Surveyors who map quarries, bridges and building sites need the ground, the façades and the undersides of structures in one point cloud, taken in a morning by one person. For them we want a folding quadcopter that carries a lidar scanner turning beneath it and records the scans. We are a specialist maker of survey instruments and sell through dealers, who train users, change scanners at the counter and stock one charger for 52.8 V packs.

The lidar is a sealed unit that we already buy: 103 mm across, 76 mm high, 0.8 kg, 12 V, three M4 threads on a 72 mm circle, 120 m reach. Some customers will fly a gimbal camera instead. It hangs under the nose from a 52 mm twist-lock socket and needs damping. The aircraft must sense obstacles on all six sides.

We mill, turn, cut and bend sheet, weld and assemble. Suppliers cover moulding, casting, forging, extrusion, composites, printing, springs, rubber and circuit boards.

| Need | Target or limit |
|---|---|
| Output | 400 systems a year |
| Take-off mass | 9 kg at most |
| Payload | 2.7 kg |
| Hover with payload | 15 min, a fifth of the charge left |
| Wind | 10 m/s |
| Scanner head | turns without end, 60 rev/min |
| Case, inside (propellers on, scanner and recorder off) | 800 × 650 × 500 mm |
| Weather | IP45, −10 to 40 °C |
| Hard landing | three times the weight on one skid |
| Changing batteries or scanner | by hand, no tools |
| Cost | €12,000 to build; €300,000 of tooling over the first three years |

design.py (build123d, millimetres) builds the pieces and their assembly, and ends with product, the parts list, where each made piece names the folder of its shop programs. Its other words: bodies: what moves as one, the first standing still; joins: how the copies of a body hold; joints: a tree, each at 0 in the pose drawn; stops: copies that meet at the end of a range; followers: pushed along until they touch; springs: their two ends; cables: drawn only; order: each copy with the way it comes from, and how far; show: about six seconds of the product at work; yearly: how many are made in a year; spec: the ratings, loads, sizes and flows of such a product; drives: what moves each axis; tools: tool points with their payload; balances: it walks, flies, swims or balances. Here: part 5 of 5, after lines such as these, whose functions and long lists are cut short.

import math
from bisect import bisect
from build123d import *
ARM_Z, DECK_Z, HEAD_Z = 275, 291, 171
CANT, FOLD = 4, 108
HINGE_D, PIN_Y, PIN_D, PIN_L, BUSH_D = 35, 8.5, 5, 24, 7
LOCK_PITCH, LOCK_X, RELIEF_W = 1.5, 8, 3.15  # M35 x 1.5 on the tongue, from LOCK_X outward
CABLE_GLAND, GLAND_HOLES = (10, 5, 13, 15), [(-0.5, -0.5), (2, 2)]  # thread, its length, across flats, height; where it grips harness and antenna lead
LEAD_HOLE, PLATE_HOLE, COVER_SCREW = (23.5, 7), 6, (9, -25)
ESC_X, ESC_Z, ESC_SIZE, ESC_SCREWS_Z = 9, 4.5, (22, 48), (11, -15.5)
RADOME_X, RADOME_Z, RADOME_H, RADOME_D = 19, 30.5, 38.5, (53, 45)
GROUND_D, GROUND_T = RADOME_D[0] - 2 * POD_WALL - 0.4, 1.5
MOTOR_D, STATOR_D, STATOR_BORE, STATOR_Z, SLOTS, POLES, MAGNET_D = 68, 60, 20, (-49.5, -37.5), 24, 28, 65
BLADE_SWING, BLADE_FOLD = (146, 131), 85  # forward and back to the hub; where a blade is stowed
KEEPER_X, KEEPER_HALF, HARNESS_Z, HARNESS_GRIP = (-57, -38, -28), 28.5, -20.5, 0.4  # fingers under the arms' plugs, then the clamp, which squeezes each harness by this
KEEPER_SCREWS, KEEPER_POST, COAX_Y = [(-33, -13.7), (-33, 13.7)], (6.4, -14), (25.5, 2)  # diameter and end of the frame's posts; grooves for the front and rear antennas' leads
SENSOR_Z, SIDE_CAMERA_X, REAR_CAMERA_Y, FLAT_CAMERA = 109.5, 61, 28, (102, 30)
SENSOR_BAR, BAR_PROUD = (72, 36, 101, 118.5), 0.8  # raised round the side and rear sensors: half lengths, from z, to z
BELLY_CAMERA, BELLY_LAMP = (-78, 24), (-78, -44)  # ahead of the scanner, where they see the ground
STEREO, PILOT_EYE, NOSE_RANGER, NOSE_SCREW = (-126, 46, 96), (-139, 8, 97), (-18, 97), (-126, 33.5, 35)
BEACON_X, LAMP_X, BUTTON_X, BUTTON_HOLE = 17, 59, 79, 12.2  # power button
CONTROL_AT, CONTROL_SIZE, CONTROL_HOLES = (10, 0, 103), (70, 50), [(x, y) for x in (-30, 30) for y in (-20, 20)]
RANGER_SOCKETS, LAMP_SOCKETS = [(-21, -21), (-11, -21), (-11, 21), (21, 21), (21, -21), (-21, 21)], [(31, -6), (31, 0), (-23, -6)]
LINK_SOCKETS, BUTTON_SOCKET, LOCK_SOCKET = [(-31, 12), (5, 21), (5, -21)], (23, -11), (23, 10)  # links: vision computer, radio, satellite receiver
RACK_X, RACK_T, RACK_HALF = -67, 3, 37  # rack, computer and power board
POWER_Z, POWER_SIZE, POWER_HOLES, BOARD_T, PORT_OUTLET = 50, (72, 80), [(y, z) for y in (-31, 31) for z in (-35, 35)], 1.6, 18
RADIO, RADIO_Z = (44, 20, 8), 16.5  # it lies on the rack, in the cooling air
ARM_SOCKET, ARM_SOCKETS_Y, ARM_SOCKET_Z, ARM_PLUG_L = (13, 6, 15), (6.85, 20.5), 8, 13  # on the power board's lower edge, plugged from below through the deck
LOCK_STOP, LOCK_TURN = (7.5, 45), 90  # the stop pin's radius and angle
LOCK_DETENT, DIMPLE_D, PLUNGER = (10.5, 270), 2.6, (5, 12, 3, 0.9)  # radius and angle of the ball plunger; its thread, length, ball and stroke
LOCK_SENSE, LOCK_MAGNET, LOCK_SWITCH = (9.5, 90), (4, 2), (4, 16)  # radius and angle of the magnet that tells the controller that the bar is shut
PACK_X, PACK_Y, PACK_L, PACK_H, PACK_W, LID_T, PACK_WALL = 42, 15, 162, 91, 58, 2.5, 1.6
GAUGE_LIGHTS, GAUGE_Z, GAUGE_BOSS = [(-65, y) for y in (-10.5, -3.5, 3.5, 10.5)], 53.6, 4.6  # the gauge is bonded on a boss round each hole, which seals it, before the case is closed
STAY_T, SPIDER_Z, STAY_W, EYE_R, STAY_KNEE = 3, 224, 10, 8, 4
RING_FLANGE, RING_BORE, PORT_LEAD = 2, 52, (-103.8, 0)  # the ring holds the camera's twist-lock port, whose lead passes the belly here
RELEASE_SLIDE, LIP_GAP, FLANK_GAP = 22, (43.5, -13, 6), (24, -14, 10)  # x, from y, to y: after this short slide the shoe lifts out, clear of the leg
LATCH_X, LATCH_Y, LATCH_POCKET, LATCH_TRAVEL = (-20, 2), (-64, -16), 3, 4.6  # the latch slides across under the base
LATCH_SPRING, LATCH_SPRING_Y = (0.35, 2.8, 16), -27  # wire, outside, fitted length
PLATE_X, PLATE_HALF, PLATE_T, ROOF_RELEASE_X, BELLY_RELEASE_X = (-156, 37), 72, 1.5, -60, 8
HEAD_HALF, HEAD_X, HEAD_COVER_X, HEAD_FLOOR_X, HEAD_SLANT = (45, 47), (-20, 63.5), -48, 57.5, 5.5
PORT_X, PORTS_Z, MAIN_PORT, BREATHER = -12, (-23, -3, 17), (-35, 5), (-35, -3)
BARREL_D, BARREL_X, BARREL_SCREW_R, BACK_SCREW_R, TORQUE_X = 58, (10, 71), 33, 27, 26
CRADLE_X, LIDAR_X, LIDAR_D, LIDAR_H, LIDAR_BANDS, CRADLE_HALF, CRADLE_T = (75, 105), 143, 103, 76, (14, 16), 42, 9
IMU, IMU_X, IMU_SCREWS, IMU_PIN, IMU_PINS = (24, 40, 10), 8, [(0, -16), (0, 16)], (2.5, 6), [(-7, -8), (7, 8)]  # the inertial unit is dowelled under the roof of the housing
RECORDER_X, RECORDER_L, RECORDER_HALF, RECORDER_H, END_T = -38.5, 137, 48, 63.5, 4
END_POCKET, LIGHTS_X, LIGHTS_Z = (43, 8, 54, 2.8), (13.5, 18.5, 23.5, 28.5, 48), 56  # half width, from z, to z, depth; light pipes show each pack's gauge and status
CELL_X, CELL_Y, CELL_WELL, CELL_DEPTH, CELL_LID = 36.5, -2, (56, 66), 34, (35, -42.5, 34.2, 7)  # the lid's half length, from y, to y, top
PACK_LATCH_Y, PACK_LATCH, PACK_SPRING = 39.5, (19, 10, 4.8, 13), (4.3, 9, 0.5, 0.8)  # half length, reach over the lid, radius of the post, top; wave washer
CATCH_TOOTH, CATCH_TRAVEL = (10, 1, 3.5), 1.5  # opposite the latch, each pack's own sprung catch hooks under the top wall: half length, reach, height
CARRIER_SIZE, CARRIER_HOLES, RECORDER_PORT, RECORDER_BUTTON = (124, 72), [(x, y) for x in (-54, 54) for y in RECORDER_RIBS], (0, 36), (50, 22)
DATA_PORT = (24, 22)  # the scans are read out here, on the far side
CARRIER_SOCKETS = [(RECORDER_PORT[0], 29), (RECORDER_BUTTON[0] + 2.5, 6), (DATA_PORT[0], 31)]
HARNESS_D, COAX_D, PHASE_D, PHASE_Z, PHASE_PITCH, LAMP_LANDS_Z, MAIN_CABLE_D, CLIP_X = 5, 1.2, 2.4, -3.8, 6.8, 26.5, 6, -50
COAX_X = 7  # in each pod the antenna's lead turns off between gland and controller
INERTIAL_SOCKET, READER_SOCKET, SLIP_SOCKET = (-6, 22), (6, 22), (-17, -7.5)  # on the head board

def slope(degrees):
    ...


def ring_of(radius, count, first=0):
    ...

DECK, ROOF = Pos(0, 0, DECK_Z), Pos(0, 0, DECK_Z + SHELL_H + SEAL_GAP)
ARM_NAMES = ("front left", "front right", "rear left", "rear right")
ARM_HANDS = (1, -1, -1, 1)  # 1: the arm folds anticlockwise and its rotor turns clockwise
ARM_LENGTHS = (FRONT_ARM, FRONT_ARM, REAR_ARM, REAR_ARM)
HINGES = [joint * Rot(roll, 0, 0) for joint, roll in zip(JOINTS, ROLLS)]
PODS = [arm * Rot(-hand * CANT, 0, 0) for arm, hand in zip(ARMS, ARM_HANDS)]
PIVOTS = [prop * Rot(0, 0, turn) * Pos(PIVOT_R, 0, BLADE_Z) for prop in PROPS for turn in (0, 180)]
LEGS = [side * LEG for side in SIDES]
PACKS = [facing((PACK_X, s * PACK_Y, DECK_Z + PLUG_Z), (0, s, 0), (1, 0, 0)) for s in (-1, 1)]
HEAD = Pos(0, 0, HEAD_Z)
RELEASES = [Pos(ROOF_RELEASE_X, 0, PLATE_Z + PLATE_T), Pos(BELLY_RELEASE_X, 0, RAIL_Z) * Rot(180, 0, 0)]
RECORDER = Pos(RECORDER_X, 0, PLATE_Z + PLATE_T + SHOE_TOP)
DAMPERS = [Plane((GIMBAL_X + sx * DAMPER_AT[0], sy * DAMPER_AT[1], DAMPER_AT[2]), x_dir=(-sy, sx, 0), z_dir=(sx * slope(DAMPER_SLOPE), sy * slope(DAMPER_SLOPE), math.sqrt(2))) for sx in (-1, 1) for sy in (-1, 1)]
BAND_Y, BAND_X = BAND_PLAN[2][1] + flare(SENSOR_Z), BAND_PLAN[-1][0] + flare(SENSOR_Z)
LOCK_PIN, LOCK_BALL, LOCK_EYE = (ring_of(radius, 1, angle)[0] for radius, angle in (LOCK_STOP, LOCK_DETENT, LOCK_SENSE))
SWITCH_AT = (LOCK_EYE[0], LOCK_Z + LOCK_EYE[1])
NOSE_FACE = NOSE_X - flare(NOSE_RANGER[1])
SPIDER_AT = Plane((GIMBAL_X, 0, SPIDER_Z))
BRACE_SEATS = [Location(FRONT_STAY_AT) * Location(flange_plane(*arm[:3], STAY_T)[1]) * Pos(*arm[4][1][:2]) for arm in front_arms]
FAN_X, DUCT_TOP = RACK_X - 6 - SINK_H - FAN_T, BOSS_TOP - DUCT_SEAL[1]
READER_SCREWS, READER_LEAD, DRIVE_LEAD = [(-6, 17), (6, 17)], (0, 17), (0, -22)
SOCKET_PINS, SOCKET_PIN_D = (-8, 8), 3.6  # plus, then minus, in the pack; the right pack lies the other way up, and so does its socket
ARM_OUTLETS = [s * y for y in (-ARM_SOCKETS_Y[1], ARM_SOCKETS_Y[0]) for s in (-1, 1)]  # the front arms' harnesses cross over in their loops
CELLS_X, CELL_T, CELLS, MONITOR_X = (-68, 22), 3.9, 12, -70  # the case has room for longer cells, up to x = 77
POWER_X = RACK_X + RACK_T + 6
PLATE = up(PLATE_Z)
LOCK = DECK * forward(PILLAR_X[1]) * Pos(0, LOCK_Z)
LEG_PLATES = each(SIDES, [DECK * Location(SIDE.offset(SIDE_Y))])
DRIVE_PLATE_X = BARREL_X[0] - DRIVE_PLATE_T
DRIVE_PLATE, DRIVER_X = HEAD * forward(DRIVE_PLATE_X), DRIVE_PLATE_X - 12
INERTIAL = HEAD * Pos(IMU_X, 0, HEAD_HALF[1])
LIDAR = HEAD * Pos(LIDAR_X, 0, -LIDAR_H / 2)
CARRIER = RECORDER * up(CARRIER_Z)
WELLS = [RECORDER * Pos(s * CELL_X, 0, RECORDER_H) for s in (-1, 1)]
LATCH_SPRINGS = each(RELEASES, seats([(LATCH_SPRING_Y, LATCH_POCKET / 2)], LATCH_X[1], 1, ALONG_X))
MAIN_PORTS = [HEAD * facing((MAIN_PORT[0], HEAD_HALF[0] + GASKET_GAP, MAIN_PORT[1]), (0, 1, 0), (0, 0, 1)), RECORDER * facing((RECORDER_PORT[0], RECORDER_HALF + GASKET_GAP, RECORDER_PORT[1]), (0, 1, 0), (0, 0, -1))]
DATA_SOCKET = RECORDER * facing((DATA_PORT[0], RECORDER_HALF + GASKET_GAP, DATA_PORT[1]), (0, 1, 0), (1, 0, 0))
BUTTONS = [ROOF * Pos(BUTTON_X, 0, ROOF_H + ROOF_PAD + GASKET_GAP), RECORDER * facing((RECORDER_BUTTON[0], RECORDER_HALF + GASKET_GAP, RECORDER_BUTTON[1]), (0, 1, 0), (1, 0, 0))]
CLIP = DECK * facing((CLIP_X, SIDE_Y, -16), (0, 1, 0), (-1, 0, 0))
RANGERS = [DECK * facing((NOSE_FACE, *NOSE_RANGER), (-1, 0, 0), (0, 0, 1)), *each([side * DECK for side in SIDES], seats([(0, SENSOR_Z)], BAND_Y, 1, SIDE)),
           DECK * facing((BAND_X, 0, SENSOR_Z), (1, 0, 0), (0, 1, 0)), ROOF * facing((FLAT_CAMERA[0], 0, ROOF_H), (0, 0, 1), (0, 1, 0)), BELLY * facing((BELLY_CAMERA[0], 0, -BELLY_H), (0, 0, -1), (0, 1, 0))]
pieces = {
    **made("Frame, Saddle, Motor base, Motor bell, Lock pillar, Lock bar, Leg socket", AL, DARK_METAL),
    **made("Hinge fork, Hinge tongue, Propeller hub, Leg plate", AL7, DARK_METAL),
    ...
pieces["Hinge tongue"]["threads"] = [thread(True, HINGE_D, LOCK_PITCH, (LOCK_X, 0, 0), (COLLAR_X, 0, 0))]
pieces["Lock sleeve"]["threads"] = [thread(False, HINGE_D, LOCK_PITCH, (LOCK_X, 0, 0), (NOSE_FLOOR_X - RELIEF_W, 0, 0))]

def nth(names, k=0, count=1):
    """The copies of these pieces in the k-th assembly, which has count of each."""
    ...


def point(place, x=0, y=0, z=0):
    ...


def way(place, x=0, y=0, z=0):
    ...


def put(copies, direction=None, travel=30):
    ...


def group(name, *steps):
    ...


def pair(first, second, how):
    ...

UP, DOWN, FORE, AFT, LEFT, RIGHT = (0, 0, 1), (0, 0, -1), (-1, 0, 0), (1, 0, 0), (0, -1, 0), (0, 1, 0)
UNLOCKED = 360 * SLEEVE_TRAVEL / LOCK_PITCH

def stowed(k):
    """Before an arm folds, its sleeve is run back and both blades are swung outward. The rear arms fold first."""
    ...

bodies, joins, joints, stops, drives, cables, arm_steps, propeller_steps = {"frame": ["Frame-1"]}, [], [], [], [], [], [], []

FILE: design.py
for k, (name, hand, hinge, pod) in enumerate(zip(ARM_NAMES, ARM_HANDS, HINGES, PODS)):
    front, end = k < 2, k % 2
    one, two = (lambda names, count=count: nth(names, k, count) for count in (1, 2))
    tube = nth("Front arm tube" if front else "Rear arm tube", end)
    cover = nth("Antenna cover" if front else "Pod cover", end)
    mast = nth("Radio antenna", end) if front else nth("Ground plane, Satellite antenna, Radome, Plate bush", end) + nth("Ground screw", end, 2)
    blades = nth("Blade CW" if hand > 0 else "Blade CCW", k // 2, 2)
    outers, inners, washers = two("Motor bearing outer"), two("Motor bearing inner"), two("Blade washer, Blade shim, Blade spring")
    liners = two("Harness bush")  # in the fork and the tongue
    out, over, under = way(pod, x=1), way(pod, z=1), way(pod, z=-1)
    bodies[f"{name} arm"] = tube + cover + mast + outers + liners[1:] + one("Lead bush, Cable gland, Hinge tongue, Hinge bush, Tube pin, Saddle, Pod seal, Pod clamp, Motor controller, Thermal pad, Lamp lens, Arm lamp") \
        + one("Motor base, Motor spring, Stator, Windings") + two("Link capacitor, Controller spacer, Controller screw, Pod screw") + nth("Clamp screw, Motor screw", k, 4)
    bodies[f"{name} sleeve"] = one("Lock sleeve")
    bodies[f"{name} rotor"] = one("Motor bell, Magnet ring, Motor shaft, Thrust spacer, Motor spacer, Shaft washer, Shaft screw, Propeller hub, Blade keeper") + inners + two("Blade washer, Blade spring, Hub screw, Keeper screw")
    joins += [*pair(one("Hinge fork"), ["Frame-1"], "glue"), *pair(one("Hinge pin"), one("Hinge fork"), "press"), *pair(one("Hinge bush"), one("Hinge tongue"), "press"), *pair(tube + one("Tube pin"), one("Hinge tongue"), "glue"),
              *pair(tube, one("Saddle, Pod clamp"), "clamp"), *pair(one("Thermal pad, Pod seal"), one("Saddle"), "glue"), *pair(one("Lamp lens"), cover, "glue"), *pair(one("Stator"), one("Motor base"), "glue"),
              *pair(one("Arm lamp"), one("Lamp lens"), "glue"), *pair(two("Link capacitor"), one("Motor controller"), "solder"),
              *pair(inners, one("Motor shaft"), "press"), *pair(outers, one("Motor base"), "glue"), *pair(one("Magnet ring"), one("Motor bell"), "glue"), *pair(one("Motor shaft"), one("Motor bell"), "press"),
              *([*copies, "glue"] for copies in zip(liners + one("Lead bush"), one("Hinge fork, Hinge tongue, Saddle"))),
              *(pair(mast, cover, "glue") if front else pair(mast[1:4], mast[:1], "glue")), *pair(one("Root bush"), ["Frame-1"], "glue")]
    joints += [{"name": f"{name} fold", "type": "hinge", "on": "frame", "moves": f"{name} arm", "at": point(hinge, y=PIN_Y), "axis": way(hinge, z=1), "range": [0, FOLD],
                "after": {**stowed(k), **({**stowed(k + 2), f"{ARM_NAMES[k + 2]} fold": FOLD} if front else {})}, "holds_by": one("Hinge bush, Hinge pin")},
               {"name": f"{name} lock", "type": "screw", "on": f"{name} arm", "moves": f"{name} sleeve", "at": point(hinge), "axis": out, "pitch": LOCK_PITCH, "range": [0, UNLOCKED],
                "comes_out": True},  # the sleeve leaves its thread after six turns and slides on, captive on the tube
               {"name": f"{name} rotor", "type": "hinge", "on": f"{name} arm", "moves": f"{name} rotor", "at": point(pod, z=STATOR_Z[1]), "axis": over}]
    stops += [{"joint": f"{name} fold", "at": angle, "between": one("Hinge tongue, Hinge fork")} for angle in (0, FOLD)]
    for i, blade in enumerate(blades):
        bodies[f"{name} blade {i + 1}"] = [blade, *nth("Blade bush, Blade shim", 2 * k + i)]
        joins.append([two("Blade bush")[i], blade, "press"])  # washer and shim keep it in its place
        joints.append({"name": f"{name} blade {i + 1}", "type": "hinge", "on": f"{name} rotor", "moves": f"{name} blade {i + 1}", "at": point(PIVOTS[2 * k + i]), "axis": over,
                       "range": [-BLADE_SWING[hand < 0], BLADE_SWING[hand > 0]], "holds_by": nth("Blade spring, Blade shim", 2 * k + i)})
    # 0.0735 N m/A: 0.8 N m is 11 A, a shear of 12 kPa in the air gap; the controller's 22 A give the peak. A rear rotor hovers at 0.63 N m and a front one at 0.59.
    drives.append({"joint": f"{name} rotor", "by": one("Stator, Magnet ring"), "rated": 0.8, "peak": 1.6, "speed": 30000})
    arm_steps += [
        group(f"{name} bell", put(one("Motor bell")), put(one("Magnet ring"), over), put(one("Motor shaft"), under, 35), put(one("Thrust spacer"), over), put([outers[1], inners[1]], over), put(one("Motor spacer"), over)),
        # Each bearing is pressed on by its inner ring, while the shaft stands on the anvil.
        group(f"{name} motor", put(one("Motor base")), put(one("Stator, Windings"), under), put([f"@{name} bell"], under, 40), put(one("Motor spring"), over), put([outers[0], inners[0]], over),
              put(one("Shaft washer"), over), put(one("Shaft screw"), over), put(one("Saddle"), over), put(nth("Motor screw", k, 4), over, 50), put(one("Lead bush"), over), put(one("Cable gland"), way(pod, x=-1), 45), put(one("Pod seal"), over, 45)),
        group(f"{name} controller", put(one("Motor controller")), put(two("Link capacitor"), out)),
        group(f"{name} tower", put(cover), put(one("Lamp lens"), out), {"put": one("Arm lamp"), "path": [way(pod, x=-1), [50 * v for v in under]]},
              *([put(mast, under, 120)] if front else [put(mast[:1], over), put(mast[3:], over), put(mast[1:2], over), put(mast[2:3], over, 45)])),
        group(f"{name} arm", put(one("Hinge tongue")), put(one("Hinge bush"), way(hinge, z=1)), put(one("Hinge fork"), way(hinge, x=-1)), put(one("Hinge pin"), way(hinge, z=1), 35),
              put(liners[:1], way(hinge, x=-1), 60), put(liners[1:], out, 55), put(tube, out, 45), put(one("Tube pin"), under),
              # Harness and antenna lead are threaded in from the root, and the gland is tightened on them before the saddle meets the tube.
              put(one("Lock sleeve"), out, ARM_LENGTHS[k] + 30), put([f"@{name} motor"], out, 50), put(one("Pod clamp"), over), put(nth("Clamp screw", k, 4), over),
              # The leads are soldered to the controller and their joints sealed with silicone before it is screwed down.
              put(one("Thermal pad"), out), put(two("Controller spacer"), out), put([f"@{name} controller"], out), put(two("Controller screw"), out), put([f"@{name} tower"], over, 70),
              put(two("Pod screw")[:1], way(pod, y=1)), put(two("Pod screw")[1:], way(pod, y=-1))),
        put(one("Root bush"), out, 40), put([f"@{name} arm"], out, 35), put(one("Root screw"), DOWN)]
    propeller_steps += [group(f"{name} propeller", put(one("Propeller hub")), put(washers[:2], under), put(blades, under), put(two("Blade bush"), under), put(washers[2:4], under), put(washers[4:], under),
                              put(one("Blade keeper"), under), put(two("Keeper screw"), under)),
                        put([f"@{name} propeller"], under), put(two("Hub screw"), under)]

leg_steps, pack_steps = [], []
for k, (side, leg, plate, pack) in enumerate(zip(("left", "right"), LEGS, LEG_PLATES, PACKS)):
    one = lambda names: nth(names, k)
    feet = nth("Foot", k, 2)
    joins += [*pair(one("Strut, Skid"), one("Tee"), "glue"), *pair(feet, one("Skid"), "press"), *pair(one("Plug seal"), ["Body shell-1"], "glue"),
              *pair(one("Battery case"), one("Battery lid"), "weld"), *pair(one("Cell stack, Battery plug, Battery monitor"), one("Battery lid"), "glue"), *pair(one("Gauge strip, Battery plug"), one("Battery case"), "glue")]  # the weld is ultrasonic
    leg_steps += [group(f"{side} leg", put(one("Leg socket")), put(one("Leg plate"), way(plate, z=-1)), put(nth("Socket screw", k, 3), way(plate, z=-1)), put(one("Strut"), way(leg, z=-1), 45),
                        put(nth("Strut screw", k, 2), way(leg, y=-1)), put(one("Tee"), way(leg, z=-1), 40), put(one("Skid"), AFT, 200), put(feet[:1], way(leg, x=-1)), put(feet[1:], way(leg, x=1))),
                  put([f"@{side} leg"], way(plate, z=1), 40), put(nth("Leg screw", k, 4), way(plate, z=1))]
    bodies[f"{side} battery"] = one("Battery case, Battery lid, Cell stack, Battery plug, Battery monitor, Gauge strip")
    joints.append({"name": f"{side} battery", "type": "slide", "on": "frame", "moves": f"{side} battery", "at": point(pack), "axis": list(AFT), "range": [0, PACK_L + 20], "comes_out": True, "after": {"battery lock": LOCK_TURN}})
    stops.append({"joint": f"{side} battery", "at": 0, "between": [*one("Battery lid"), "Frame-1"]})
    pack_steps += [group(f"{side} case", put(one("Battery case")), put(one("Gauge strip"), way(pack, z=-1), 60)),
                   group(f"{side} battery", put(one("Battery lid")), *(put(copies, way(pack, z=1), 60) for copies in (one("Cell stack"), one("Battery monitor"), one("Battery plug"), [f"@{side} case"]))),
                   put([f"@{side} battery"], AFT, PACK_L + 25)]

bodies["lock bar"], bodies["lock ball"] = ["Lock bar-1", "Lock magnet-1"], ["Plunger ball-1"]
bodies["head"] = nth("Head spindle, Rotor spacer, Head rotor, Head spacer, Encoder hub, Encoder ring, Slip ring rotor, Slip ring coupling, Cradle back, Cradle foot, Cradle cap, Lidar base, Lidar window, Lidar cap") \
    + nth("Head bearing inner", 0, 2) + nth("Encoder screw, Lidar screw", 0, 3) + nth("Flange screw", 0, 4) + nth("Cradle screw", 0, 8)
bodies["lidar rotor"] = ["Lidar rotor-1"]
joints += [{"name": "battery lock", "type": "hinge", "on": "frame", "moves": "lock bar", "at": point(LOCK), "axis": list(AFT), "range": [0, LOCK_TURN], "holds_by": ["Plunger ball-1", "Lock bar-1"]},
           {"name": "lock detent", "type": "slide", "on": "frame", "moves": "lock ball", "at": point(LOCK, *LOCK_BALL), "axis": list(FORE), "range": [0, PLUNGER[3]]},
           {"name": "head", "type": "hinge", "on": "frame", "moves": "head", "at": point(HEAD, x=53), "axis": list(AFT)},
           {"name": "lidar", "type": "hinge", "on": "head", "moves": "lidar rotor", "at": point(LIDAR, z=25), "axis": list(UP)}]
followers = [{"joint": "lock detent", "between": ["Plunger ball-1", "Lock bar-1"], "toward": -1}]
stops += [{"joint": "battery lock", "at": angle, "between": ["Lock bar-1", "Stop pin-3"]} for angle in (0, LOCK_TURN)]
springs = []
for k, (name, release, spring) in enumerate(zip(("roof latch", "belly latch"), RELEASES, LATCH_SPRINGS)):
    bodies[name] = nth("Release latch", k)
    joints.append({"name": name, "type": "slide", "on": "frame", "moves": name, "at": point(spring), "axis": way(release, x=1), "range": [0, LATCH_TRAVEL]})
    stops += [{"joint": name, "at": at, "between": nth("Release latch, Release base", k)} for at in (0, LATCH_TRAVEL)]
    springs.append({"copy": nth("Latch spring", k)[0], "from": [name, point(spring)], "to": ["frame", point(spring, z=LATCH_SPRING[2])]})
for k, (name, well) in enumerate(zip(("front pack", "rear pack"), WELLS)):
    bodies[name], bodies[f"{name} latch"], bodies[f"{name} catch"] = nth("Recorder battery", k), nth("Pack latch", k), nth("Pack catch", k)
    joints += [{"name": f"{name} latch", "type": "hinge", "on": "frame", "moves": f"{name} latch", "at": point(well, y=PACK_LATCH_Y, z=5), "axis": list(UP), "holds_by": nth("Pack washer, Pack latch", k)},
               {"name": name, "type": "slide", "on": "frame", "moves": name, "at": point(well), "axis": list(UP), "range": [0, CELL_DEPTH + 16], "comes_out": True, "after": {f"{name} latch": 180, f"{name} catch": CATCH_TRAVEL},
                "holds_by": "hand"},  # unlatched, it is lifted out by hand, and drops back onto its dock if let go
               {"name": f"{name} catch", "type": "slide", "on": name, "moves": f"{name} catch", "at": point(well, y=-30, z=5), "axis": list(RIGHT), "range": [0, CATCH_TRAVEL]}]
    stops.append({"joint": name, "at": 0, "between": nth("Recorder battery, Battery dock", k)})
    joins += [[*nth("Well seal", k), "Recorder tube-1", "glue"], [*nth("Battery dock", k), "Recorder board-1", "solder"]]
for k, (name, button) in enumerate(zip(("power button", "recorder button"), BUTTONS)):
    bodies[name] = nth("Button", k)
    joints.append({"name": name, "type": "slide", "on": "frame", "moves": name, "at": point(button, z=1.5), "axis": way(button, z=-1), "range": [0, 1.5]})
drives += [{"joint": "head", "by": ["Head stator-1", "Head rotor-1"], "rated": 0.25, "peak": 0.6, "speed": 360}, {"joint": "lidar", "by": ["Lidar base-1", "Lidar rotor-1"], "rated": 0.02, "peak": 0.05, "speed": 7200}]

cameras, rangers, lamps = nth("Vision camera", 0, 12), nth("Infrared ranger", 0, 6), nth("Lamp", 0, 3)
joins += [*pair(cameras[:2] + rangers[:1] + ["Pilot camera-1"], ["Nose cover-1"], "glue"), *pair(cameras[2:8] + rangers[1:4] + nth("Inertial module, Lock switch, Satellite receiver"), ["Body shell-1"], "glue"),
          *pair(cameras[8:10] + rangers[4:5] + lamps[:2] + ["Roof mesh-1"], ["Roof cover-1"], "glue"), *pair(cameras[10:] + rangers[5:] + lamps[2:] + nth("Belly mesh", 0, 4) + ["Plate bush-4"], ["Belly cover-1"], "glue"),
          ["Deck gasket-1", "Frame-1", "glue"], *pair(nth("Nose gasket", 0, 2), ["Body shell-1"], "glue"), ["Duct seal-1", "Air duct-1", "glue"], ["Data cap-1", "Data socket-1", "press"],
          *pair(["Radio-1", *nth("Board support", 0, 4)], ["Rack-1"], "glue"), ["Lock magnet-1", "Lock bar-1", "glue"],  # the radio's glue conducts heat
          *pair(nth("Battery socket", 0, 2) + nth("Arm socket", 0, 4), ["Power board-1"], "solder"), *([*nth("Arm plug, Arm socket", k), "press"] for k in range(4)), ["Computer pad-1", "Recorder board-1", "glue"],
          ["Recorder computer-1", "Recorder board-1", "solder"],
          *pair(nth("Damper", 0, 4), ["Spider-1"], "snap"), *pair(nth("Damper", 0, 2), ["Front stay-1"], "snap"), *pair(nth("Damper", 1, 2), ["Rear stay-1"], "snap"),
          ["Head seal-1", "Drive barrel-1", "press"], *pair(nth("Head bearing inner", 0, 2), ["Head spindle-1"], "press"), ["Head stator-1", "Drive barrel-1", "glue"], ["Encoder ring-1", "Encoder hub-1", "glue"], ["Cable clip-1", "Frame-1", "glue"],
          ["Plate bush-3", "Drive plate-1", "glue"], ["Head rotor-1", "Head spindle-1", "glue"], *pair(["Slip ring coupling-1"], nth("Slip ring rotor, Head spindle"), "press"),
          *pair(nth("Inertial pin", 0, 2), ["Head housing-1"], "press"), *pair(nth("Light pipe", 0, 2 * len(LIGHTS_X)), ["Recorder tube-1"], "glue"),
          *([*nth("Stop pin, Release base", k), "press"] for k in (0, 1)), ["Stop pin-3", "Lock pillar-1", "press"],
          *([*nth("Main plug, Main socket", k), "press"] for k in (0, 1))]  # these plugs latch, and let go at a pull on their sleeve

order = [
    put(["Frame-1"]),
    group("rack", put(["Rack-1"]), put(["Vision computer-1"], FORE), put(["Heat sink-1"], FORE), put(nth("Sink screw", 0, 4), FORE), put(["Radio-1"], FORE), put(nth("Nose standoff", 0, 2), FORE),
          put(nth("Power standoff, Board support", 0, 4), AFT), put(["Power board-1"], AFT), put(nth("Battery socket", 0, 2) + nth("Arm socket", 0, 4), AFT), put(nth("Board screw", 0, 4), AFT)),
    put(["@rack"], UP), put(nth("Rack screw", 0, 2), DOWN, 45), put(["Deck gasket-1"], UP, 130),
    group("shell", put(["Body shell-1"]), put(cameras[2:4], LEFT), put(cameras[4:6], RIGHT), put(cameras[6:8], AFT), put(nth("Plug seal", 0, 2) + ["Lock switch-1"], AFT), put(nth("Nose gasket", 0, 2), FORE),
          *({"put": [ranger], "path": [[-4 * v for v in way(place, z=1)], [0, 0, 30]]} for ranger, place in zip(rangers[1:4], RANGERS[1:4])),
          put(nth("Inertial module, Satellite receiver, Flight controller"), UP), put(nth("Control screw", 0, 4), UP)),
    put(["@shell"], UP, 130), put(nth("Shell screw", 0, 4), DOWN, 45),
    group("lock pillar", put(["Lock pillar-1"]), put(["Stop pin-3"], AFT), put(nth("Plunger body, Plunger ball"), FORE)), put(["@lock pillar"], AFT), put(nth("Pillar screw", 0, 2), DOWN, 45),
    # Nose and roof stay off until arms, belly and gimbal port are wired: radio and computer are reached from the front, power board, receiver and flight controller from above.
    *arm_steps, put(nth("Stub screw", 0, 8), UP), put(nth("Arm plug", 0, 4), DOWN, 50), put(["Plug keeper-1"], DOWN, 35), put(["Harness clamp-1"], DOWN), put(nth("Harness screw", 0, 2), DOWN),
    put(["Floor plate-1"], DOWN), put(nth("Floor screw", 0, 8), DOWN),
    group("belly", put(["Belly cover-1"]), put(cameras[10:] + lamps[2:], DOWN), put(rangers[5:] + nth("Belly mesh", 0, 4) + ["Plate bush-4"], UP)), put(["@belly"], DOWN), put(nth("Belly screw", 0, 2), DOWN),
    put(["Rear stay-1"], DOWN), put(nth("Rear stay screw", 0, 2), DOWN),
    group("front stay", put(["Front stay-1"]), put(["Stay brace-1"], DOWN), *(put([screw], way(seat, z=-1)) for screw, seat in zip(nth("Brace screw", 0, 2), BRACE_SEATS))),
    put(["@front stay"], FORE), put(nth("Front stay screw", 0, 2), FORE),
    *(put([damper], -plane.z_dir) for damper, plane in zip(nth("Damper", 0, 4), DAMPERS)),
    group("gimbal plate", put(["Spider-1"]), put(["Gimbal ring-1"], DOWN), put(["Gimbal port-1"], DOWN), put(nth("Ring screw", 0, 4), UP)), put(["@gimbal plate"], DOWN),
    # The ribbons for nose and roof are plugged into their boards now, and into their sensors while each cover is held at its place.
    put(["Fan-1"], FORE, 45), put(["Air duct-1"], FORE, 45), put(nth("Fan screw", 0, 4), FORE, 40),
    group("nose", put(["Nose cover-1"]), put(cameras[:2] + ["Pilot camera-1"], FORE), put(rangers[:1], AFT, 45)),
    put(["@nose"], FORE, 55), put(nth("Nose screw", 0, 2), FORE), put(["Cheek screw-1"], RIGHT), put(["Cheek screw-2"], LEFT),
    put(["Roof gasket-1", "Duct seal-1"], UP),
    group("roof", put(["Roof cover-1"]), put(cameras[8:10] + lamps[:2], UP), put(rangers[4:5] + ["Roof mesh-1"], DOWN), put(["Panel seal-1"], UP), put(nth("Button body, Button"), UP), put(["Button nut-1"], DOWN)),
    put(["@roof"], UP), put(nth("Roof screw", 0, 2), UP),
    *leg_steps,
    group("belly mount", put(["Release base-2"]), put(["Stop pin-2"], DOWN), put(["Release latch-2"], UP), put(["Latch spring-2"], UP), put(["Belly rail-1"], UP), put(nth("Release screw", 1, 4), UP)),
    put(["@belly mount"], DOWN), put(nth("Rail screw", 0, 4), DOWN, 45),
    group("roof mount", put(["Release base-1"]), put(["Stop pin-1"], UP), put(["Release latch-1"], DOWN), put(["Latch spring-1"], DOWN), put(["Roof plate-1"], DOWN), put(nth("Release screw", 0, 4), DOWN)),
    put(["@roof mount"], UP), put(nth("Plate screw", 0, 4) + nth("Mast screw", 0, 2), UP),
    group("drive plate", put(["Drive plate-1"]), put(["Plate bush-3"], FORE), put(["Encoder reader-1"], AFT), put(nth("Reader screw", 0, 2), FORE), put(nth("Slip ring, Slip ring rotor"), FORE, 45), put(nth("Slip ring screw", 0, 2), FORE)),
    group("head drive", put(["Drive barrel-1"]), put(["Head spring-1"], FORE, 50), put(nth("Head bearing outer, Head bearing inner", 0), FORE, 50), put(["Head spacer-1"], AFT), put(nth("Head bearing outer, Head bearing inner", 1), AFT),
          put(["Head seal-1"], AFT), put(["Barrel seal-1"], AFT),
          put(nth("Head stator, Head windings"), FORE, 40), put(["Head spindle-1"], AFT, 55), put(["Rotor spacer-1"], FORE, 40), put(["Head rotor-1"], FORE), put(["Encoder hub-1"], FORE), put(nth("Encoder screw", 0, 3), FORE),
          put(["Encoder ring-1"], FORE), put(["@drive plate"], FORE, 40), put(nth("Drive plate screw", 0, 4), FORE), put(nth("Head standoff", 0, 4), FORE), put(["Slip ring coupling-1"], AFT, 50)),
    group("head cover", put(["Head cover-1"]), put(["Panel seal-3"], RIGHT), put(["Main socket-1"], RIGHT), put(["Main nut-1"], LEFT, 10), put(["Breather-1"], LEFT)),
    group("scanner head", put(["Head housing-1"]), put(["@head drive"], FORE, 105), put(nth("Barrel screw", 0, 4), FORE, 85), put(nth("Inertial pin", 0, 2), UP),
          {"put": ["Head inertial unit-1"], "path": [[0, 0, -4], [-50, 0, 0]]}, put(nth("Inertial screw", 0, 2), UP), put(["Head board-1"], FORE), put(nth("Board screw", 1, 4), FORE),
          put(nth("Service seal", 0, 3), LEFT), put(nth("Service socket", 0, 3), LEFT), {"put": nth("Service nut", 0, 3), "path": [[0, 7, 0], [-30, 0, 0]]}, put(["Head gasket-1"], FORE), put(["@head cover"], FORE), put(nth("Head screw", 0, 4), FORE, 40),
          put(["Cradle back-1"], AFT), put(nth("Flange screw", 0, 4), AFT, 40), put(["Cradle foot-1"], DOWN), put(nth("Cradle screw", 0, 4), DOWN),
          put(nth("Lidar base, Lidar window, Lidar cap, Lidar rotor"), AFT, 60), put(nth("Lidar screw", 0, 3), DOWN), put(["Cradle cap-1"], UP), put(nth("Cradle screw", 1, 4), UP),
          put(["Release shoe-2"], UP), put(nth("Shoe screw", 1, 4), UP)),
    group("recorder board", put(["Recorder board-1"]), put(["Recorder computer-1", *nth("Battery dock", 0, 2)], UP), {"put": ["Solid-state drive-1"], "path": [[3.5, 0, 0], [0, 0, 30]]}, put(["Disk screw-1"], UP),
          put(["Computer pad-1"], DOWN)),
    group("recorder case", put(["Recorder tube-1"]), put(nth("Light pipe", 0, 2 * len(LIGHTS_X)), LEFT), {"put": ["@recorder board"], "path": [[0, 0, 2], [145, 0, 0]]}, put(nth("Board screw", 2, 4), UP, 70),
          put(["Panel seal-2", "Panel seal-4", "Panel seal-5"], RIGHT), put(["Main socket-2", "Data socket-1"], RIGHT), put(["Main nut-2", "Main nut-3"], LEFT, 10), put(["Data cap-1"], RIGHT),
          put(nth("Button body, Button", 1), RIGHT), put(["Button nut-2"], LEFT, 24),
          put(["Recorder gasket-1"], FORE), put(["Recorder front end-1"], FORE), put(nth("End screw", 0, 4), FORE), put(["Recorder gasket-2"], AFT), put(["Recorder rear end-1"], AFT), put(nth("End screw", 1, 4), AFT),
          put(nth("Well seal", 0, 2), UP)),
    # Each pack's catch gives way as pack and case are pushed together.
    group("case with one pack", put(nth("Recorder battery, Pack catch")), put(["@recorder case"], DOWN, 45) | {"aside": {"Pack catch-1": [0, CATCH_TRAVEL, 0]}}),
    group("recorder", put(nth("Recorder battery, Pack catch", 1)), put(["@case with one pack"], DOWN, 45) | {"aside": {"Pack catch-2": [0, CATCH_TRAVEL, 0]}},
          put(nth("Pack washer", 0, 2), UP), put(nth("Pack latch", 0, 2), UP), put(nth("Pack screw", 0, 2), UP),
          put(["Release shoe-1"], DOWN), put(nth("Shoe screw", 0, 4), DOWN)),
    {"put": ["@scanner head"], "path": [[0, RELEASE_SLIDE, 0], [0, 0, -30], [300, 0, 0]], "aside": {"Release latch-2": [LATCH_TRAVEL, 0, 0]}},
    {"put": ["@recorder"], "path": [[0, -RELEASE_SLIDE, 0], [0, 0, 30]], "aside": {"Release latch-1": [LATCH_TRAVEL, 0, 0]}},
    put(nth("Gib screw", 0, 2), FORE, 16),
    put(nth("Main plug", 0, 2) + ["Cable clip-1"], RIGHT, 10),
    *propeller_steps, *pack_steps, group("lock bar", put(["Lock bar-1"]), put(["Lock magnet-1"], FORE)), put(["@lock bar"], AFT), put(["Lock screw-1"], AFT)]

# ---- Cables
# 52.8 V, 76 A peak: two flight batteries -> battery sockets -> power board -> a 30 A fuse and a socket for each arm -> arm harness (19 A and the throttle pair) -> motor controller
#   (shunt, limit 22 A, thermistor, link capacitors) -> three phase leads -> windings. Each controller makes 12 V for its gate drivers and its arm's lamp.
#   The power button, through flight controller, power board and the sockets' wake pins, opens and closes the switch in each battery's monitor, which also holds its fuse.
#   Each switch precharges the bus and passes no charge from the other pack; each monitor reports to the flight controller on its own data pin, and lights its gauge.
#   The rotors have no encoder or brake. The flight controller cuts the throttles on a stick command, and does not start them while the lock switch is open.
#   If it hangs, a guarded button on the remote stops them: the radio's stop line grounds both wake pins on the power board, past a resistor in the controller's line.
#   That opens both batteries' switches, which stay open until the power button is pressed.
#   Each harness and antenna lead is held by the clamp in the frame and the gland in its pod; between them lies a loop for what the fold draws out, 23 and 30 mm.
# 12 V, 5 A: power board -> vision computer -> fan, twelve vision cameras and the pilot's camera, 1.6 A in all. The computer sends the video to the radio by USB.
#   The gimbal port takes its 2 A by a lead of its own, behind an electronic fuse on the power board, and its data from the computer.
# 5 V, 0.5 A: a converter of its own on the power board -> flight processor and inertial module. The next rail backs it through a diode.
# 5 V, 3 A: power board -> flight controller -> a current-limited switch each for the satellite receiver (0.5 A), three lamps (1 A), and six rangers with the lock switch (0.5 A).
#   Each ranger has its own channel of a bus switch. Each antenna has a coaxial lead through its arm.
# 5 V, 1.5 A: a converter of its own on the power board -> radio, in one lead with the stop line.
# 14.4 V, 3 A: two recorder batteries -> docks -> recorder board (fuse, switch worked by the recorder's button, computer with its drive) -> main cable -> head board
#   -> head motor (1.5 A; a shunt limits it to 3.6 A, at which it draws under 2 A from the cable), encoder, inertial unit, service sockets, slip ring -> lidar (0.7 A).
#   The scans leave by USB: computer -> recorder board -> data socket.
def lead(d, *corners, colour="black"):
    """A cable through corners (body, point), bent to three diameters at each."""
    points = [Vector(p) for _, p in corners]
    runs = [(b - a).normalized() for a, b in zip(points, points[1:])]
    through = [(corners[0][0], points[0], runs[0])]
    for (body, _), here, a, b in zip(corners[1:], points[1:], runs, runs[1:]):
        reach = max(3.05 * d * slope(a.get_angle(b) / 2), d)
        through += [(body, here - a * reach, a), (body, here + b * reach, b)]
    through.append((corners[-1][0], points[-1], runs[-1]))
    return {"d": d, "finish": f"{colour} rubber", "through": [[body, [round(v, 2) for v in p], [round(v, 3) for v in run]] for body, p, run in through]}


def on(place, *points, body="frame"):
    return [(body, point(place, *p)) for p in points]


RISER_X, PAD_X, COMPUTER_X, CONTROL_TOP = POWER_X - 3, POWER_X + BOARD_T, RACK_X - 3, CONTROL_AT[2] + BOARD_T  # the riser is the gap between rack and power board
RADIO_X, RADIO_END, PLUG_X, RETURN_Y, RETURN_Z = RACK_X - RADIO[2] / 2, RADIO[0] / 2, PAD_X + ARM_SOCKET[1] / 2, sum(ARM_SOCKETS_Y) / 2, -31
for k, (name, hinge, pod, y) in enumerate(zip(ARM_NAMES, HINGES, PODS, ARM_OUTLETS)):
    front, s, arm = k < 2, (-1, 1)[k % 2], f"{name} arm"
    turn_x = (4, 16)[k % 2]
    loop = [(turn_x, y, HARNESS_Z), (turn_x, s * RETURN_Y, RETURN_Z), (-92, s * RETURN_Y, RETURN_Z)] if front else [(-22, y, HARNESS_Z), (22, y, -15), (44, s * 40, HARNESS_Z), (66, s * 6, HARNESS_Z), (92, s * 6, -17)]
    cables.append(lead(HARNESS_D, *on(DECK, (PLUG_X, y, ARM_SOCKET_Z - ARM_PLUG_L), (PLUG_X, y, HARNESS_Z), *loop), *on(hinge, (-84, -3.6, 0)), *on(hinge, (120, -3.6, 0), body=arm),
                       *on(pod, (-30, *GLAND_HOLES[0]), (ESC_X, *GLAND_HOLES[0]), body=arm)))
    for y, (dx, dy) in zip((0, PHASE_PITCH, -PHASE_PITCH), ring_of(1.45, 3)):
        x = LEAD_HOLE[0] + dx
        cables.append(lead(PHASE_D, *on(pod, (ESC_X + BOARD_T, y, PHASE_Z), (x, dy, PHASE_Z), (x, dy, STATOR_Z[1] + 3), body=arm), colour="red"))
    cables.append(lead(1, *on(pod, (ESC_X + BOARD_T, 1.3, LAMP_LANDS_Z), (15, 1.3, LAMP_LANDS_Z), (22, 1.3, 12), (27, 1.3, 12), body=arm), colour="white"))
    if front:
        y = s * COAX_Y[0]
        start = [(RADIO_X, s * RADIO_END, 11), (RADIO_X, s * 41, 11), (-59.5, s * 41, 11), (-59.5, y, 4), (-59.5, y, HARNESS_Z), (0, y, HARNESS_Z), (0, y, RETURN_Z), (-62, y, RETURN_Z), (-70, s * 33, -24), (-96, s * 33, -12)]
        antenna = [(COAX_X, 3.5, 18), (7.6, 3.5, 36)]
    else:
        end, y = 3 * s - 38, s * COAX_Y[1]
        start = [(-22, end, 104), (-40, end, 104), (-52, y, 104), (RISER_X, y, 104), (RISER_X, y, HARNESS_Z), (-20, y, HARNESS_Z), (30, y, -9), (30, s * 46, -9), (50, s * 46, -9), (50, s * 18, -9), (88, s * 18, -13)]
        antenna = [(COAX_X, 11.9, 2.2), (15, 11.9, 2.2), (RADOME_X, 0, 4), (RADOME_X, 0, RADOME_Z + GROUND_T + 28)]
    cables.append(lead(COAX_D, *on(DECK, *start), *on(hinge, (-80, -7.2, 0)), *on(hinge, (120, -7.2, 0), body=arm), *on(pod, (-30, *GLAND_HOLES[1]), (COAX_X, *GLAND_HOLES[1]), *antenna, body=arm), colour="grey"))

to_computer = lambda y, z: [(COMPUTER_X, y, z), (COMPUTER_X, y, 77)]
up_the_riser = lambda y: [(RISER_X, y, -8), (RISER_X, y, CONTROL_TOP + 7)]
to_socket = lambda x, y: [(CONTROL_AT[0] + x, y, CONTROL_TOP + 7), (CONTROL_AT[0] + x, y, CONTROL_TOP + 3)]
up_the_spine = lambda y, z: [(46.5, y, z), (46.5, y, CONTROL_TOP + 7)]
from_port = lambda y: [*on(Location(SPIDER_AT), (0, y, -RING_FLANGE), (0, y, 12)), *on(DECK, (PORT_LEAD[0], y, SPIDER_Z + 12 - DECK_Z))]

cables += [lead(3, *on(DECK, (PAD_X, 0, 80), (-42, 0, 80), (-42, 0, CONTROL_TOP + 2), (-25, 0, CONTROL_TOP + 2))),
           lead(1.2, *on(BUTTONS[0], (2.5, 0, -23)), *on(DECK, (BUTTON_X + 2.5, 0, 70), *up_the_spine(-5, 70), *to_socket(*BUTTON_SOCKET))),
           lead(1.2, *on(LOCK, (*LOCK_EYE, -0.3 - LOCK_SWITCH[1])), *on(DECK, *up_the_spine(5, SWITCH_AT[1]), *to_socket(*LOCK_SOCKET))),
           lead(1.6, *on(DECK, (POWER_X + 0.8, 0, 90), (POWER_X + 0.8, 0, 97), (COMPUTER_X, 0, 97), (COMPUTER_X, 0, 77)), colour="red"),
           lead(1.4, *on(DECK, (FAN_X + 6, -20, 67), (FAN_X + 6, -35, 67), (COMPUTER_X, -35, 67), (COMPUTER_X, -28, 67)), colour="red"),
           lead(1.4, *on(DECK, (COMPUTER_X, 3, 77), (COMPUTER_X, 3, 109), (-40, 5, 109), (-30, 8, CONTROL_TOP + 1), (-25, 8, CONTROL_TOP + 1))),
           lead(2, *on(DECK, (RADIO_X, -RADIO_END, 20), (RADIO_X, -40, 20), (RADIO_X, -40, 45), (RADIO_X, -28, 45))),
           lead(1.2, *on(DECK, (RADIO_X, RADIO_END, 20), (RADIO_X, 40, 20), (RADIO_X, 40, CONTROL_TOP + 7), *to_socket(*LINK_SOCKETS[1]))),
           lead(1.2, *on(DECK, (RADIO_X - 2, RADIO_END, 15.5), (RADIO_X - 2, 41, 15.5), (POWER_X + 0.8, 41, 22), (POWER_X + 0.8, POWER_SIZE[0] / 2, 22)), colour="red"),  # the radio's supply and stop line
           lead(2.4, *from_port(-0.9), *on(DECK, (PORT_LEAD[0], -0.9, 15), (-88, -44, 21), (-84, -44, 60), (COMPUTER_X, -44, 60), (COMPUTER_X, -28, 60))),
           lead(1.6, *from_port(1.2), *on(DECK, (PORT_LEAD[0], 1.2, -12), (RISER_X, 6, -12), (RISER_X, 6, 97), (POWER_X + 0.8, PORT_OUTLET, 97), (POWER_X + 0.8, PORT_OUTLET, 90)), colour="red")]
ribbons = [[(-118, PILOT_EYE[1] + 10, PILOT_EYE[2]), (-118, 27, PILOT_EYE[2]), (-106, 27, 66), (-84, 34, 66), (COMPUTER_X, 34, 66), (COMPUTER_X, 28, 66)],
           [(NOSE_FACE + 8, *NOSE_RANGER), (-116, *NOSE_RANGER), (-116, -26, NOSE_RANGER[1]), (-88, -26, 100), (-60, -13, CONTROL_TOP + 1), *to_socket(*RANGER_SOCKETS[0])],
           [(BAND_X - 8, 0, SENSOR_Z), (92, 0, SENSOR_Z), (88, 21, SENSOR_Z), *to_socket(*RANGER_SOCKETS[3])],
           [(FLAT_CAMERA[0], 0, 117.2), (FLAT_CAMERA[0], 0, 112), (92, -21, 112), *to_socket(*RANGER_SOCKETS[4])],
           [(BELLY_CAMERA[0], 9, -34), (BELLY_CAMERA[0], 9, -8), *up_the_riser(10), *to_socket(*RANGER_SOCKETS[5])], [(*BELLY_LAMP, -34), (*BELLY_LAMP, -16), (-66, -12, -12), *up_the_riser(-10), *to_socket(*LAMP_SOCKETS[2])],
           [(BEACON_X, 0, 118), (BEACON_X, 0, 113), *to_socket(*LAMP_SOCKETS[0])], [(LAMP_X - 8, 0, 120), (CONTROL_AT[0] + LAMP_SOCKETS[1][0], 0, 120), to_socket(*LAMP_SOCKETS[1])[1]],
           [(48, 10, CONTROL_TOP + 1), (45, 10, CONTROL_TOP + 1)], *([(x, -28, CONTROL_TOP + 1), (x, -25, CONTROL_TOP + 1)] for x in (12, 16))]
for s in (-1, 1):
    x, y = BELLY_CAMERA[0], s * BELLY_CAMERA[1]
    ribbons += [[(STEREO[0] + 13, s * STEREO[1], STEREO[2]), (-96, s * STEREO[1], STEREO[2]), (-82, s * 24, 90), *to_computer(s * 24, 90)],
                [(-SIDE_CAMERA_X, s * (BAND_Y + BAR_PROUD - 13), SENSOR_Z), (-SIDE_CAMERA_X, s * 21, SENSOR_Z), *to_computer(s * 21, SENSOR_Z)],
                [(SIDE_CAMERA_X, s * (BAND_Y + BAR_PROUD - 13), SENSOR_Z), (SIDE_CAMERA_X, s * 26, SENSOR_Z), (45, s * 26, 114), (-35, s * 26, 114), (-55, s * 19, 111), *to_computer(s * 19, 111)],
                [(BAND_X + BAR_PROUD - 13, s * REAR_CAMERA_Y, SENSOR_Z), (80, s * REAR_CAMERA_Y, SENSOR_Z), (60, s * 28, 116), (-35, s * 28, 116), (-55, s * 17, 111), *to_computer(s * 17, 111)],
                [(FLAT_CAMERA[0], s * FLAT_CAMERA[1], 112.2), (FLAT_CAMERA[0], s * FLAT_CAMERA[1], 105), (75, s * 31, 105), (45, s * 31, 112), (-35, s * 31, 112), (-55, s * 15, 111), *to_computer(s * 15, 111)],
                [(x, y, -29), (x, y, -14), (-93, s * 18, -14), (-93, s * 18, 18), (COMPUTER_X, s * 26, 18), (COMPUTER_X, s * 26, 27)],
                [(0, s * (BAND_Y - 8), SENSOR_Z), (0, s * 45, CONTROL_TOP + 7), *to_socket(*RANGER_SOCKETS[1 + (s > 0)])]]
cables += [lead(0.8, *on(DECK, *points), colour="orange") for points in ribbons]
for side, pack in zip(("left", "right"), PACKS):
    cables += [lead(d, *on(pack, *((x, y, 12) for x in link), body=f"{side} battery"), colour=colour) for d, y, colour in ((5, SOCKET_PINS[0], "red"), (1.4, 0, "white"), (5, SOCKET_PINS[1], "black"))
               for link in ((CELLS_X[0], MONITOR_X), (MONITOR_X - 4, 5.5 - PACK_L / 2))]
    cables.append(lead(0.8, *on(pack, (GAUGE_LIGHTS[0][0] - 3, 0, GAUGE_Z - 1.5), (MONITOR_X - 3, 0, GAUGE_Z - 3), (MONITOR_X - 3, 0, LID_T + 38), body=f"{side} battery"), colour="orange"))

FRONT_X, LOOP_X, SLIP_Y, SLIP_Z = DRIVER_X - BOARD_T - 4, -24, -SLIP_SOCKET[0], SLIP_SOCKET[1]  # all sockets of the head board face the cover; the drive's leads reach them in loops round its edges
cables += [lead(MAIN_CABLE_D, *on(MAIN_PORTS[1], (16, 0, 15), (24, 0, 15)), *on(PLATE, (RECORDER_X - 2, PLATE_HALF + 5, 3), (CLIP_X + 4, PLATE_HALF + 5, -30)), *on(CLIP, (0, 45, 4.5), (0, -30, 4.5)), *on(MAIN_PORTS[0], (32, 0, 15), (16, 0, 15))),
           lead(3, *on(RECORDER, (RECORDER_PORT[0], RECORDER_HALF - 8, RECORDER_PORT[1]), (*CARRIER_SOCKETS[0], RECORDER_PORT[1])), *on(CARRIER, (*CARRIER_SOCKETS[0], BOARD_T))),
           lead(1.6, *on(BUTTONS[1], (2.5, 0, -23)), *on(RECORDER, (*CARRIER_SOCKETS[1], RECORDER_BUTTON[1])), *on(CARRIER, (*CARRIER_SOCKETS[1], BOARD_T))),
           lead(2, *on(DATA_SOCKET, (0, 0, -8)), *on(RECORDER, (*CARRIER_SOCKETS[2], DATA_PORT[1])), *on(CARRIER, (*CARRIER_SOCKETS[2], BOARD_T))),
           lead(3, *on(HEAD, (MAIN_PORT[0], HEAD_HALF[0] - 8, MAIN_PORT[1]), (MAIN_PORT[0], -12, MAIN_PORT[1]), (MAIN_PORT[0], -12, -16), (-30, 24, -16), (-30, 24, MAIN_PORT[1]), (FRONT_X, 24, MAIN_PORT[1]))),
           *(lead(1.6, *on(HEAD, (PORT_X, 7.6 - HEAD_HALF[0], z), (FRONT_X, -24, z))) for z in PORTS_Z),
           lead(1.6, *on(INERTIAL, (-IMU[0] / 2, 6, -8)), *on(HEAD, (LOOP_X, 6, 39), (LOOP_X, 6, INERTIAL_SOCKET[1]), (FRONT_X, 6, INERTIAL_SOCKET[1]))),
           lead(1.6, *on(HEAD, (BARREL_X[0], *READER_LEAD), (0, *READER_LEAD), (0, 0, 32), (LOOP_X, -6, 32), (LOOP_X, -6, READER_SOCKET[1]), (FRONT_X, -6, READER_SOCKET[1]))),
           lead(2.4, *on(HEAD, (TORQUE_X - 4, *DRIVE_LEAD), (-2, *DRIVE_LEAD), (-2, 0, -38), (LOOP_X, 0, -38), (LOOP_X, *DRIVE_LEAD), (FRONT_X, *DRIVE_LEAD)), colour="red"),
           lead(2, *on(HEAD, (DRIVE_PLATE_X - 2, 0, 0), (-2, 0, 0), (-2, 34, SLIP_Z), (LOOP_X + 4, 34, SLIP_Z), (LOOP_X + 4, SLIP_Y, SLIP_Z), (FRONT_X, SLIP_Y, SLIP_Z))),
           lead(2, *on(HEAD, (DRIVE_PLATE_X + 34.2, 0, 0), (84, 0, 0), (84, 0, -31), (LIDAR_X - LIDAR_D / 2, 0, -31), body="head"))]


def spin(turns):
    return {f"{name} rotor": -hand * 360 * turns for name, hand in zip(ARM_NAMES, ARM_HANDS)}


product = {
    "name": "Survey quadcopter with turning lidar scanner",
    "yearly": 400,  # complete survey systems
    "pieces": pieces, "bodies": bodies, "joins": joins, "joints": joints, "stops": stops, "followers": followers, "springs": springs, "drives": drives, "cables": cables, "order": order, "balances": True,
    "tools": [{"on": "Release base-2", "at": point(RELEASES[1]), "payload_kg": 2.7}],
    "show": [{"move": {**spin(1), "lidar": 360}, "seconds": 1.5, "steady": True}, {"move": {**spin(8), "head": 720, "lidar": 2880}, "seconds": 4.5, "steady": True}],
    # Seals close pods, nose, deck and roof, and the boards are varnished. Meshes cover the vents; the frame and the belly's pan lie below the boards, and drain.
    # The fan drives about 1.2 l/s through duct, heat sink, deck and belly: 25 W warm it by 18 K, and the computer runs about 30 K over the outside air.
    "spec": {"grams": 9000, "volts": 52.8, "ip": 45, "hot": dict.fromkeys(nth("Cell stack", 0, 2), 20)},
}
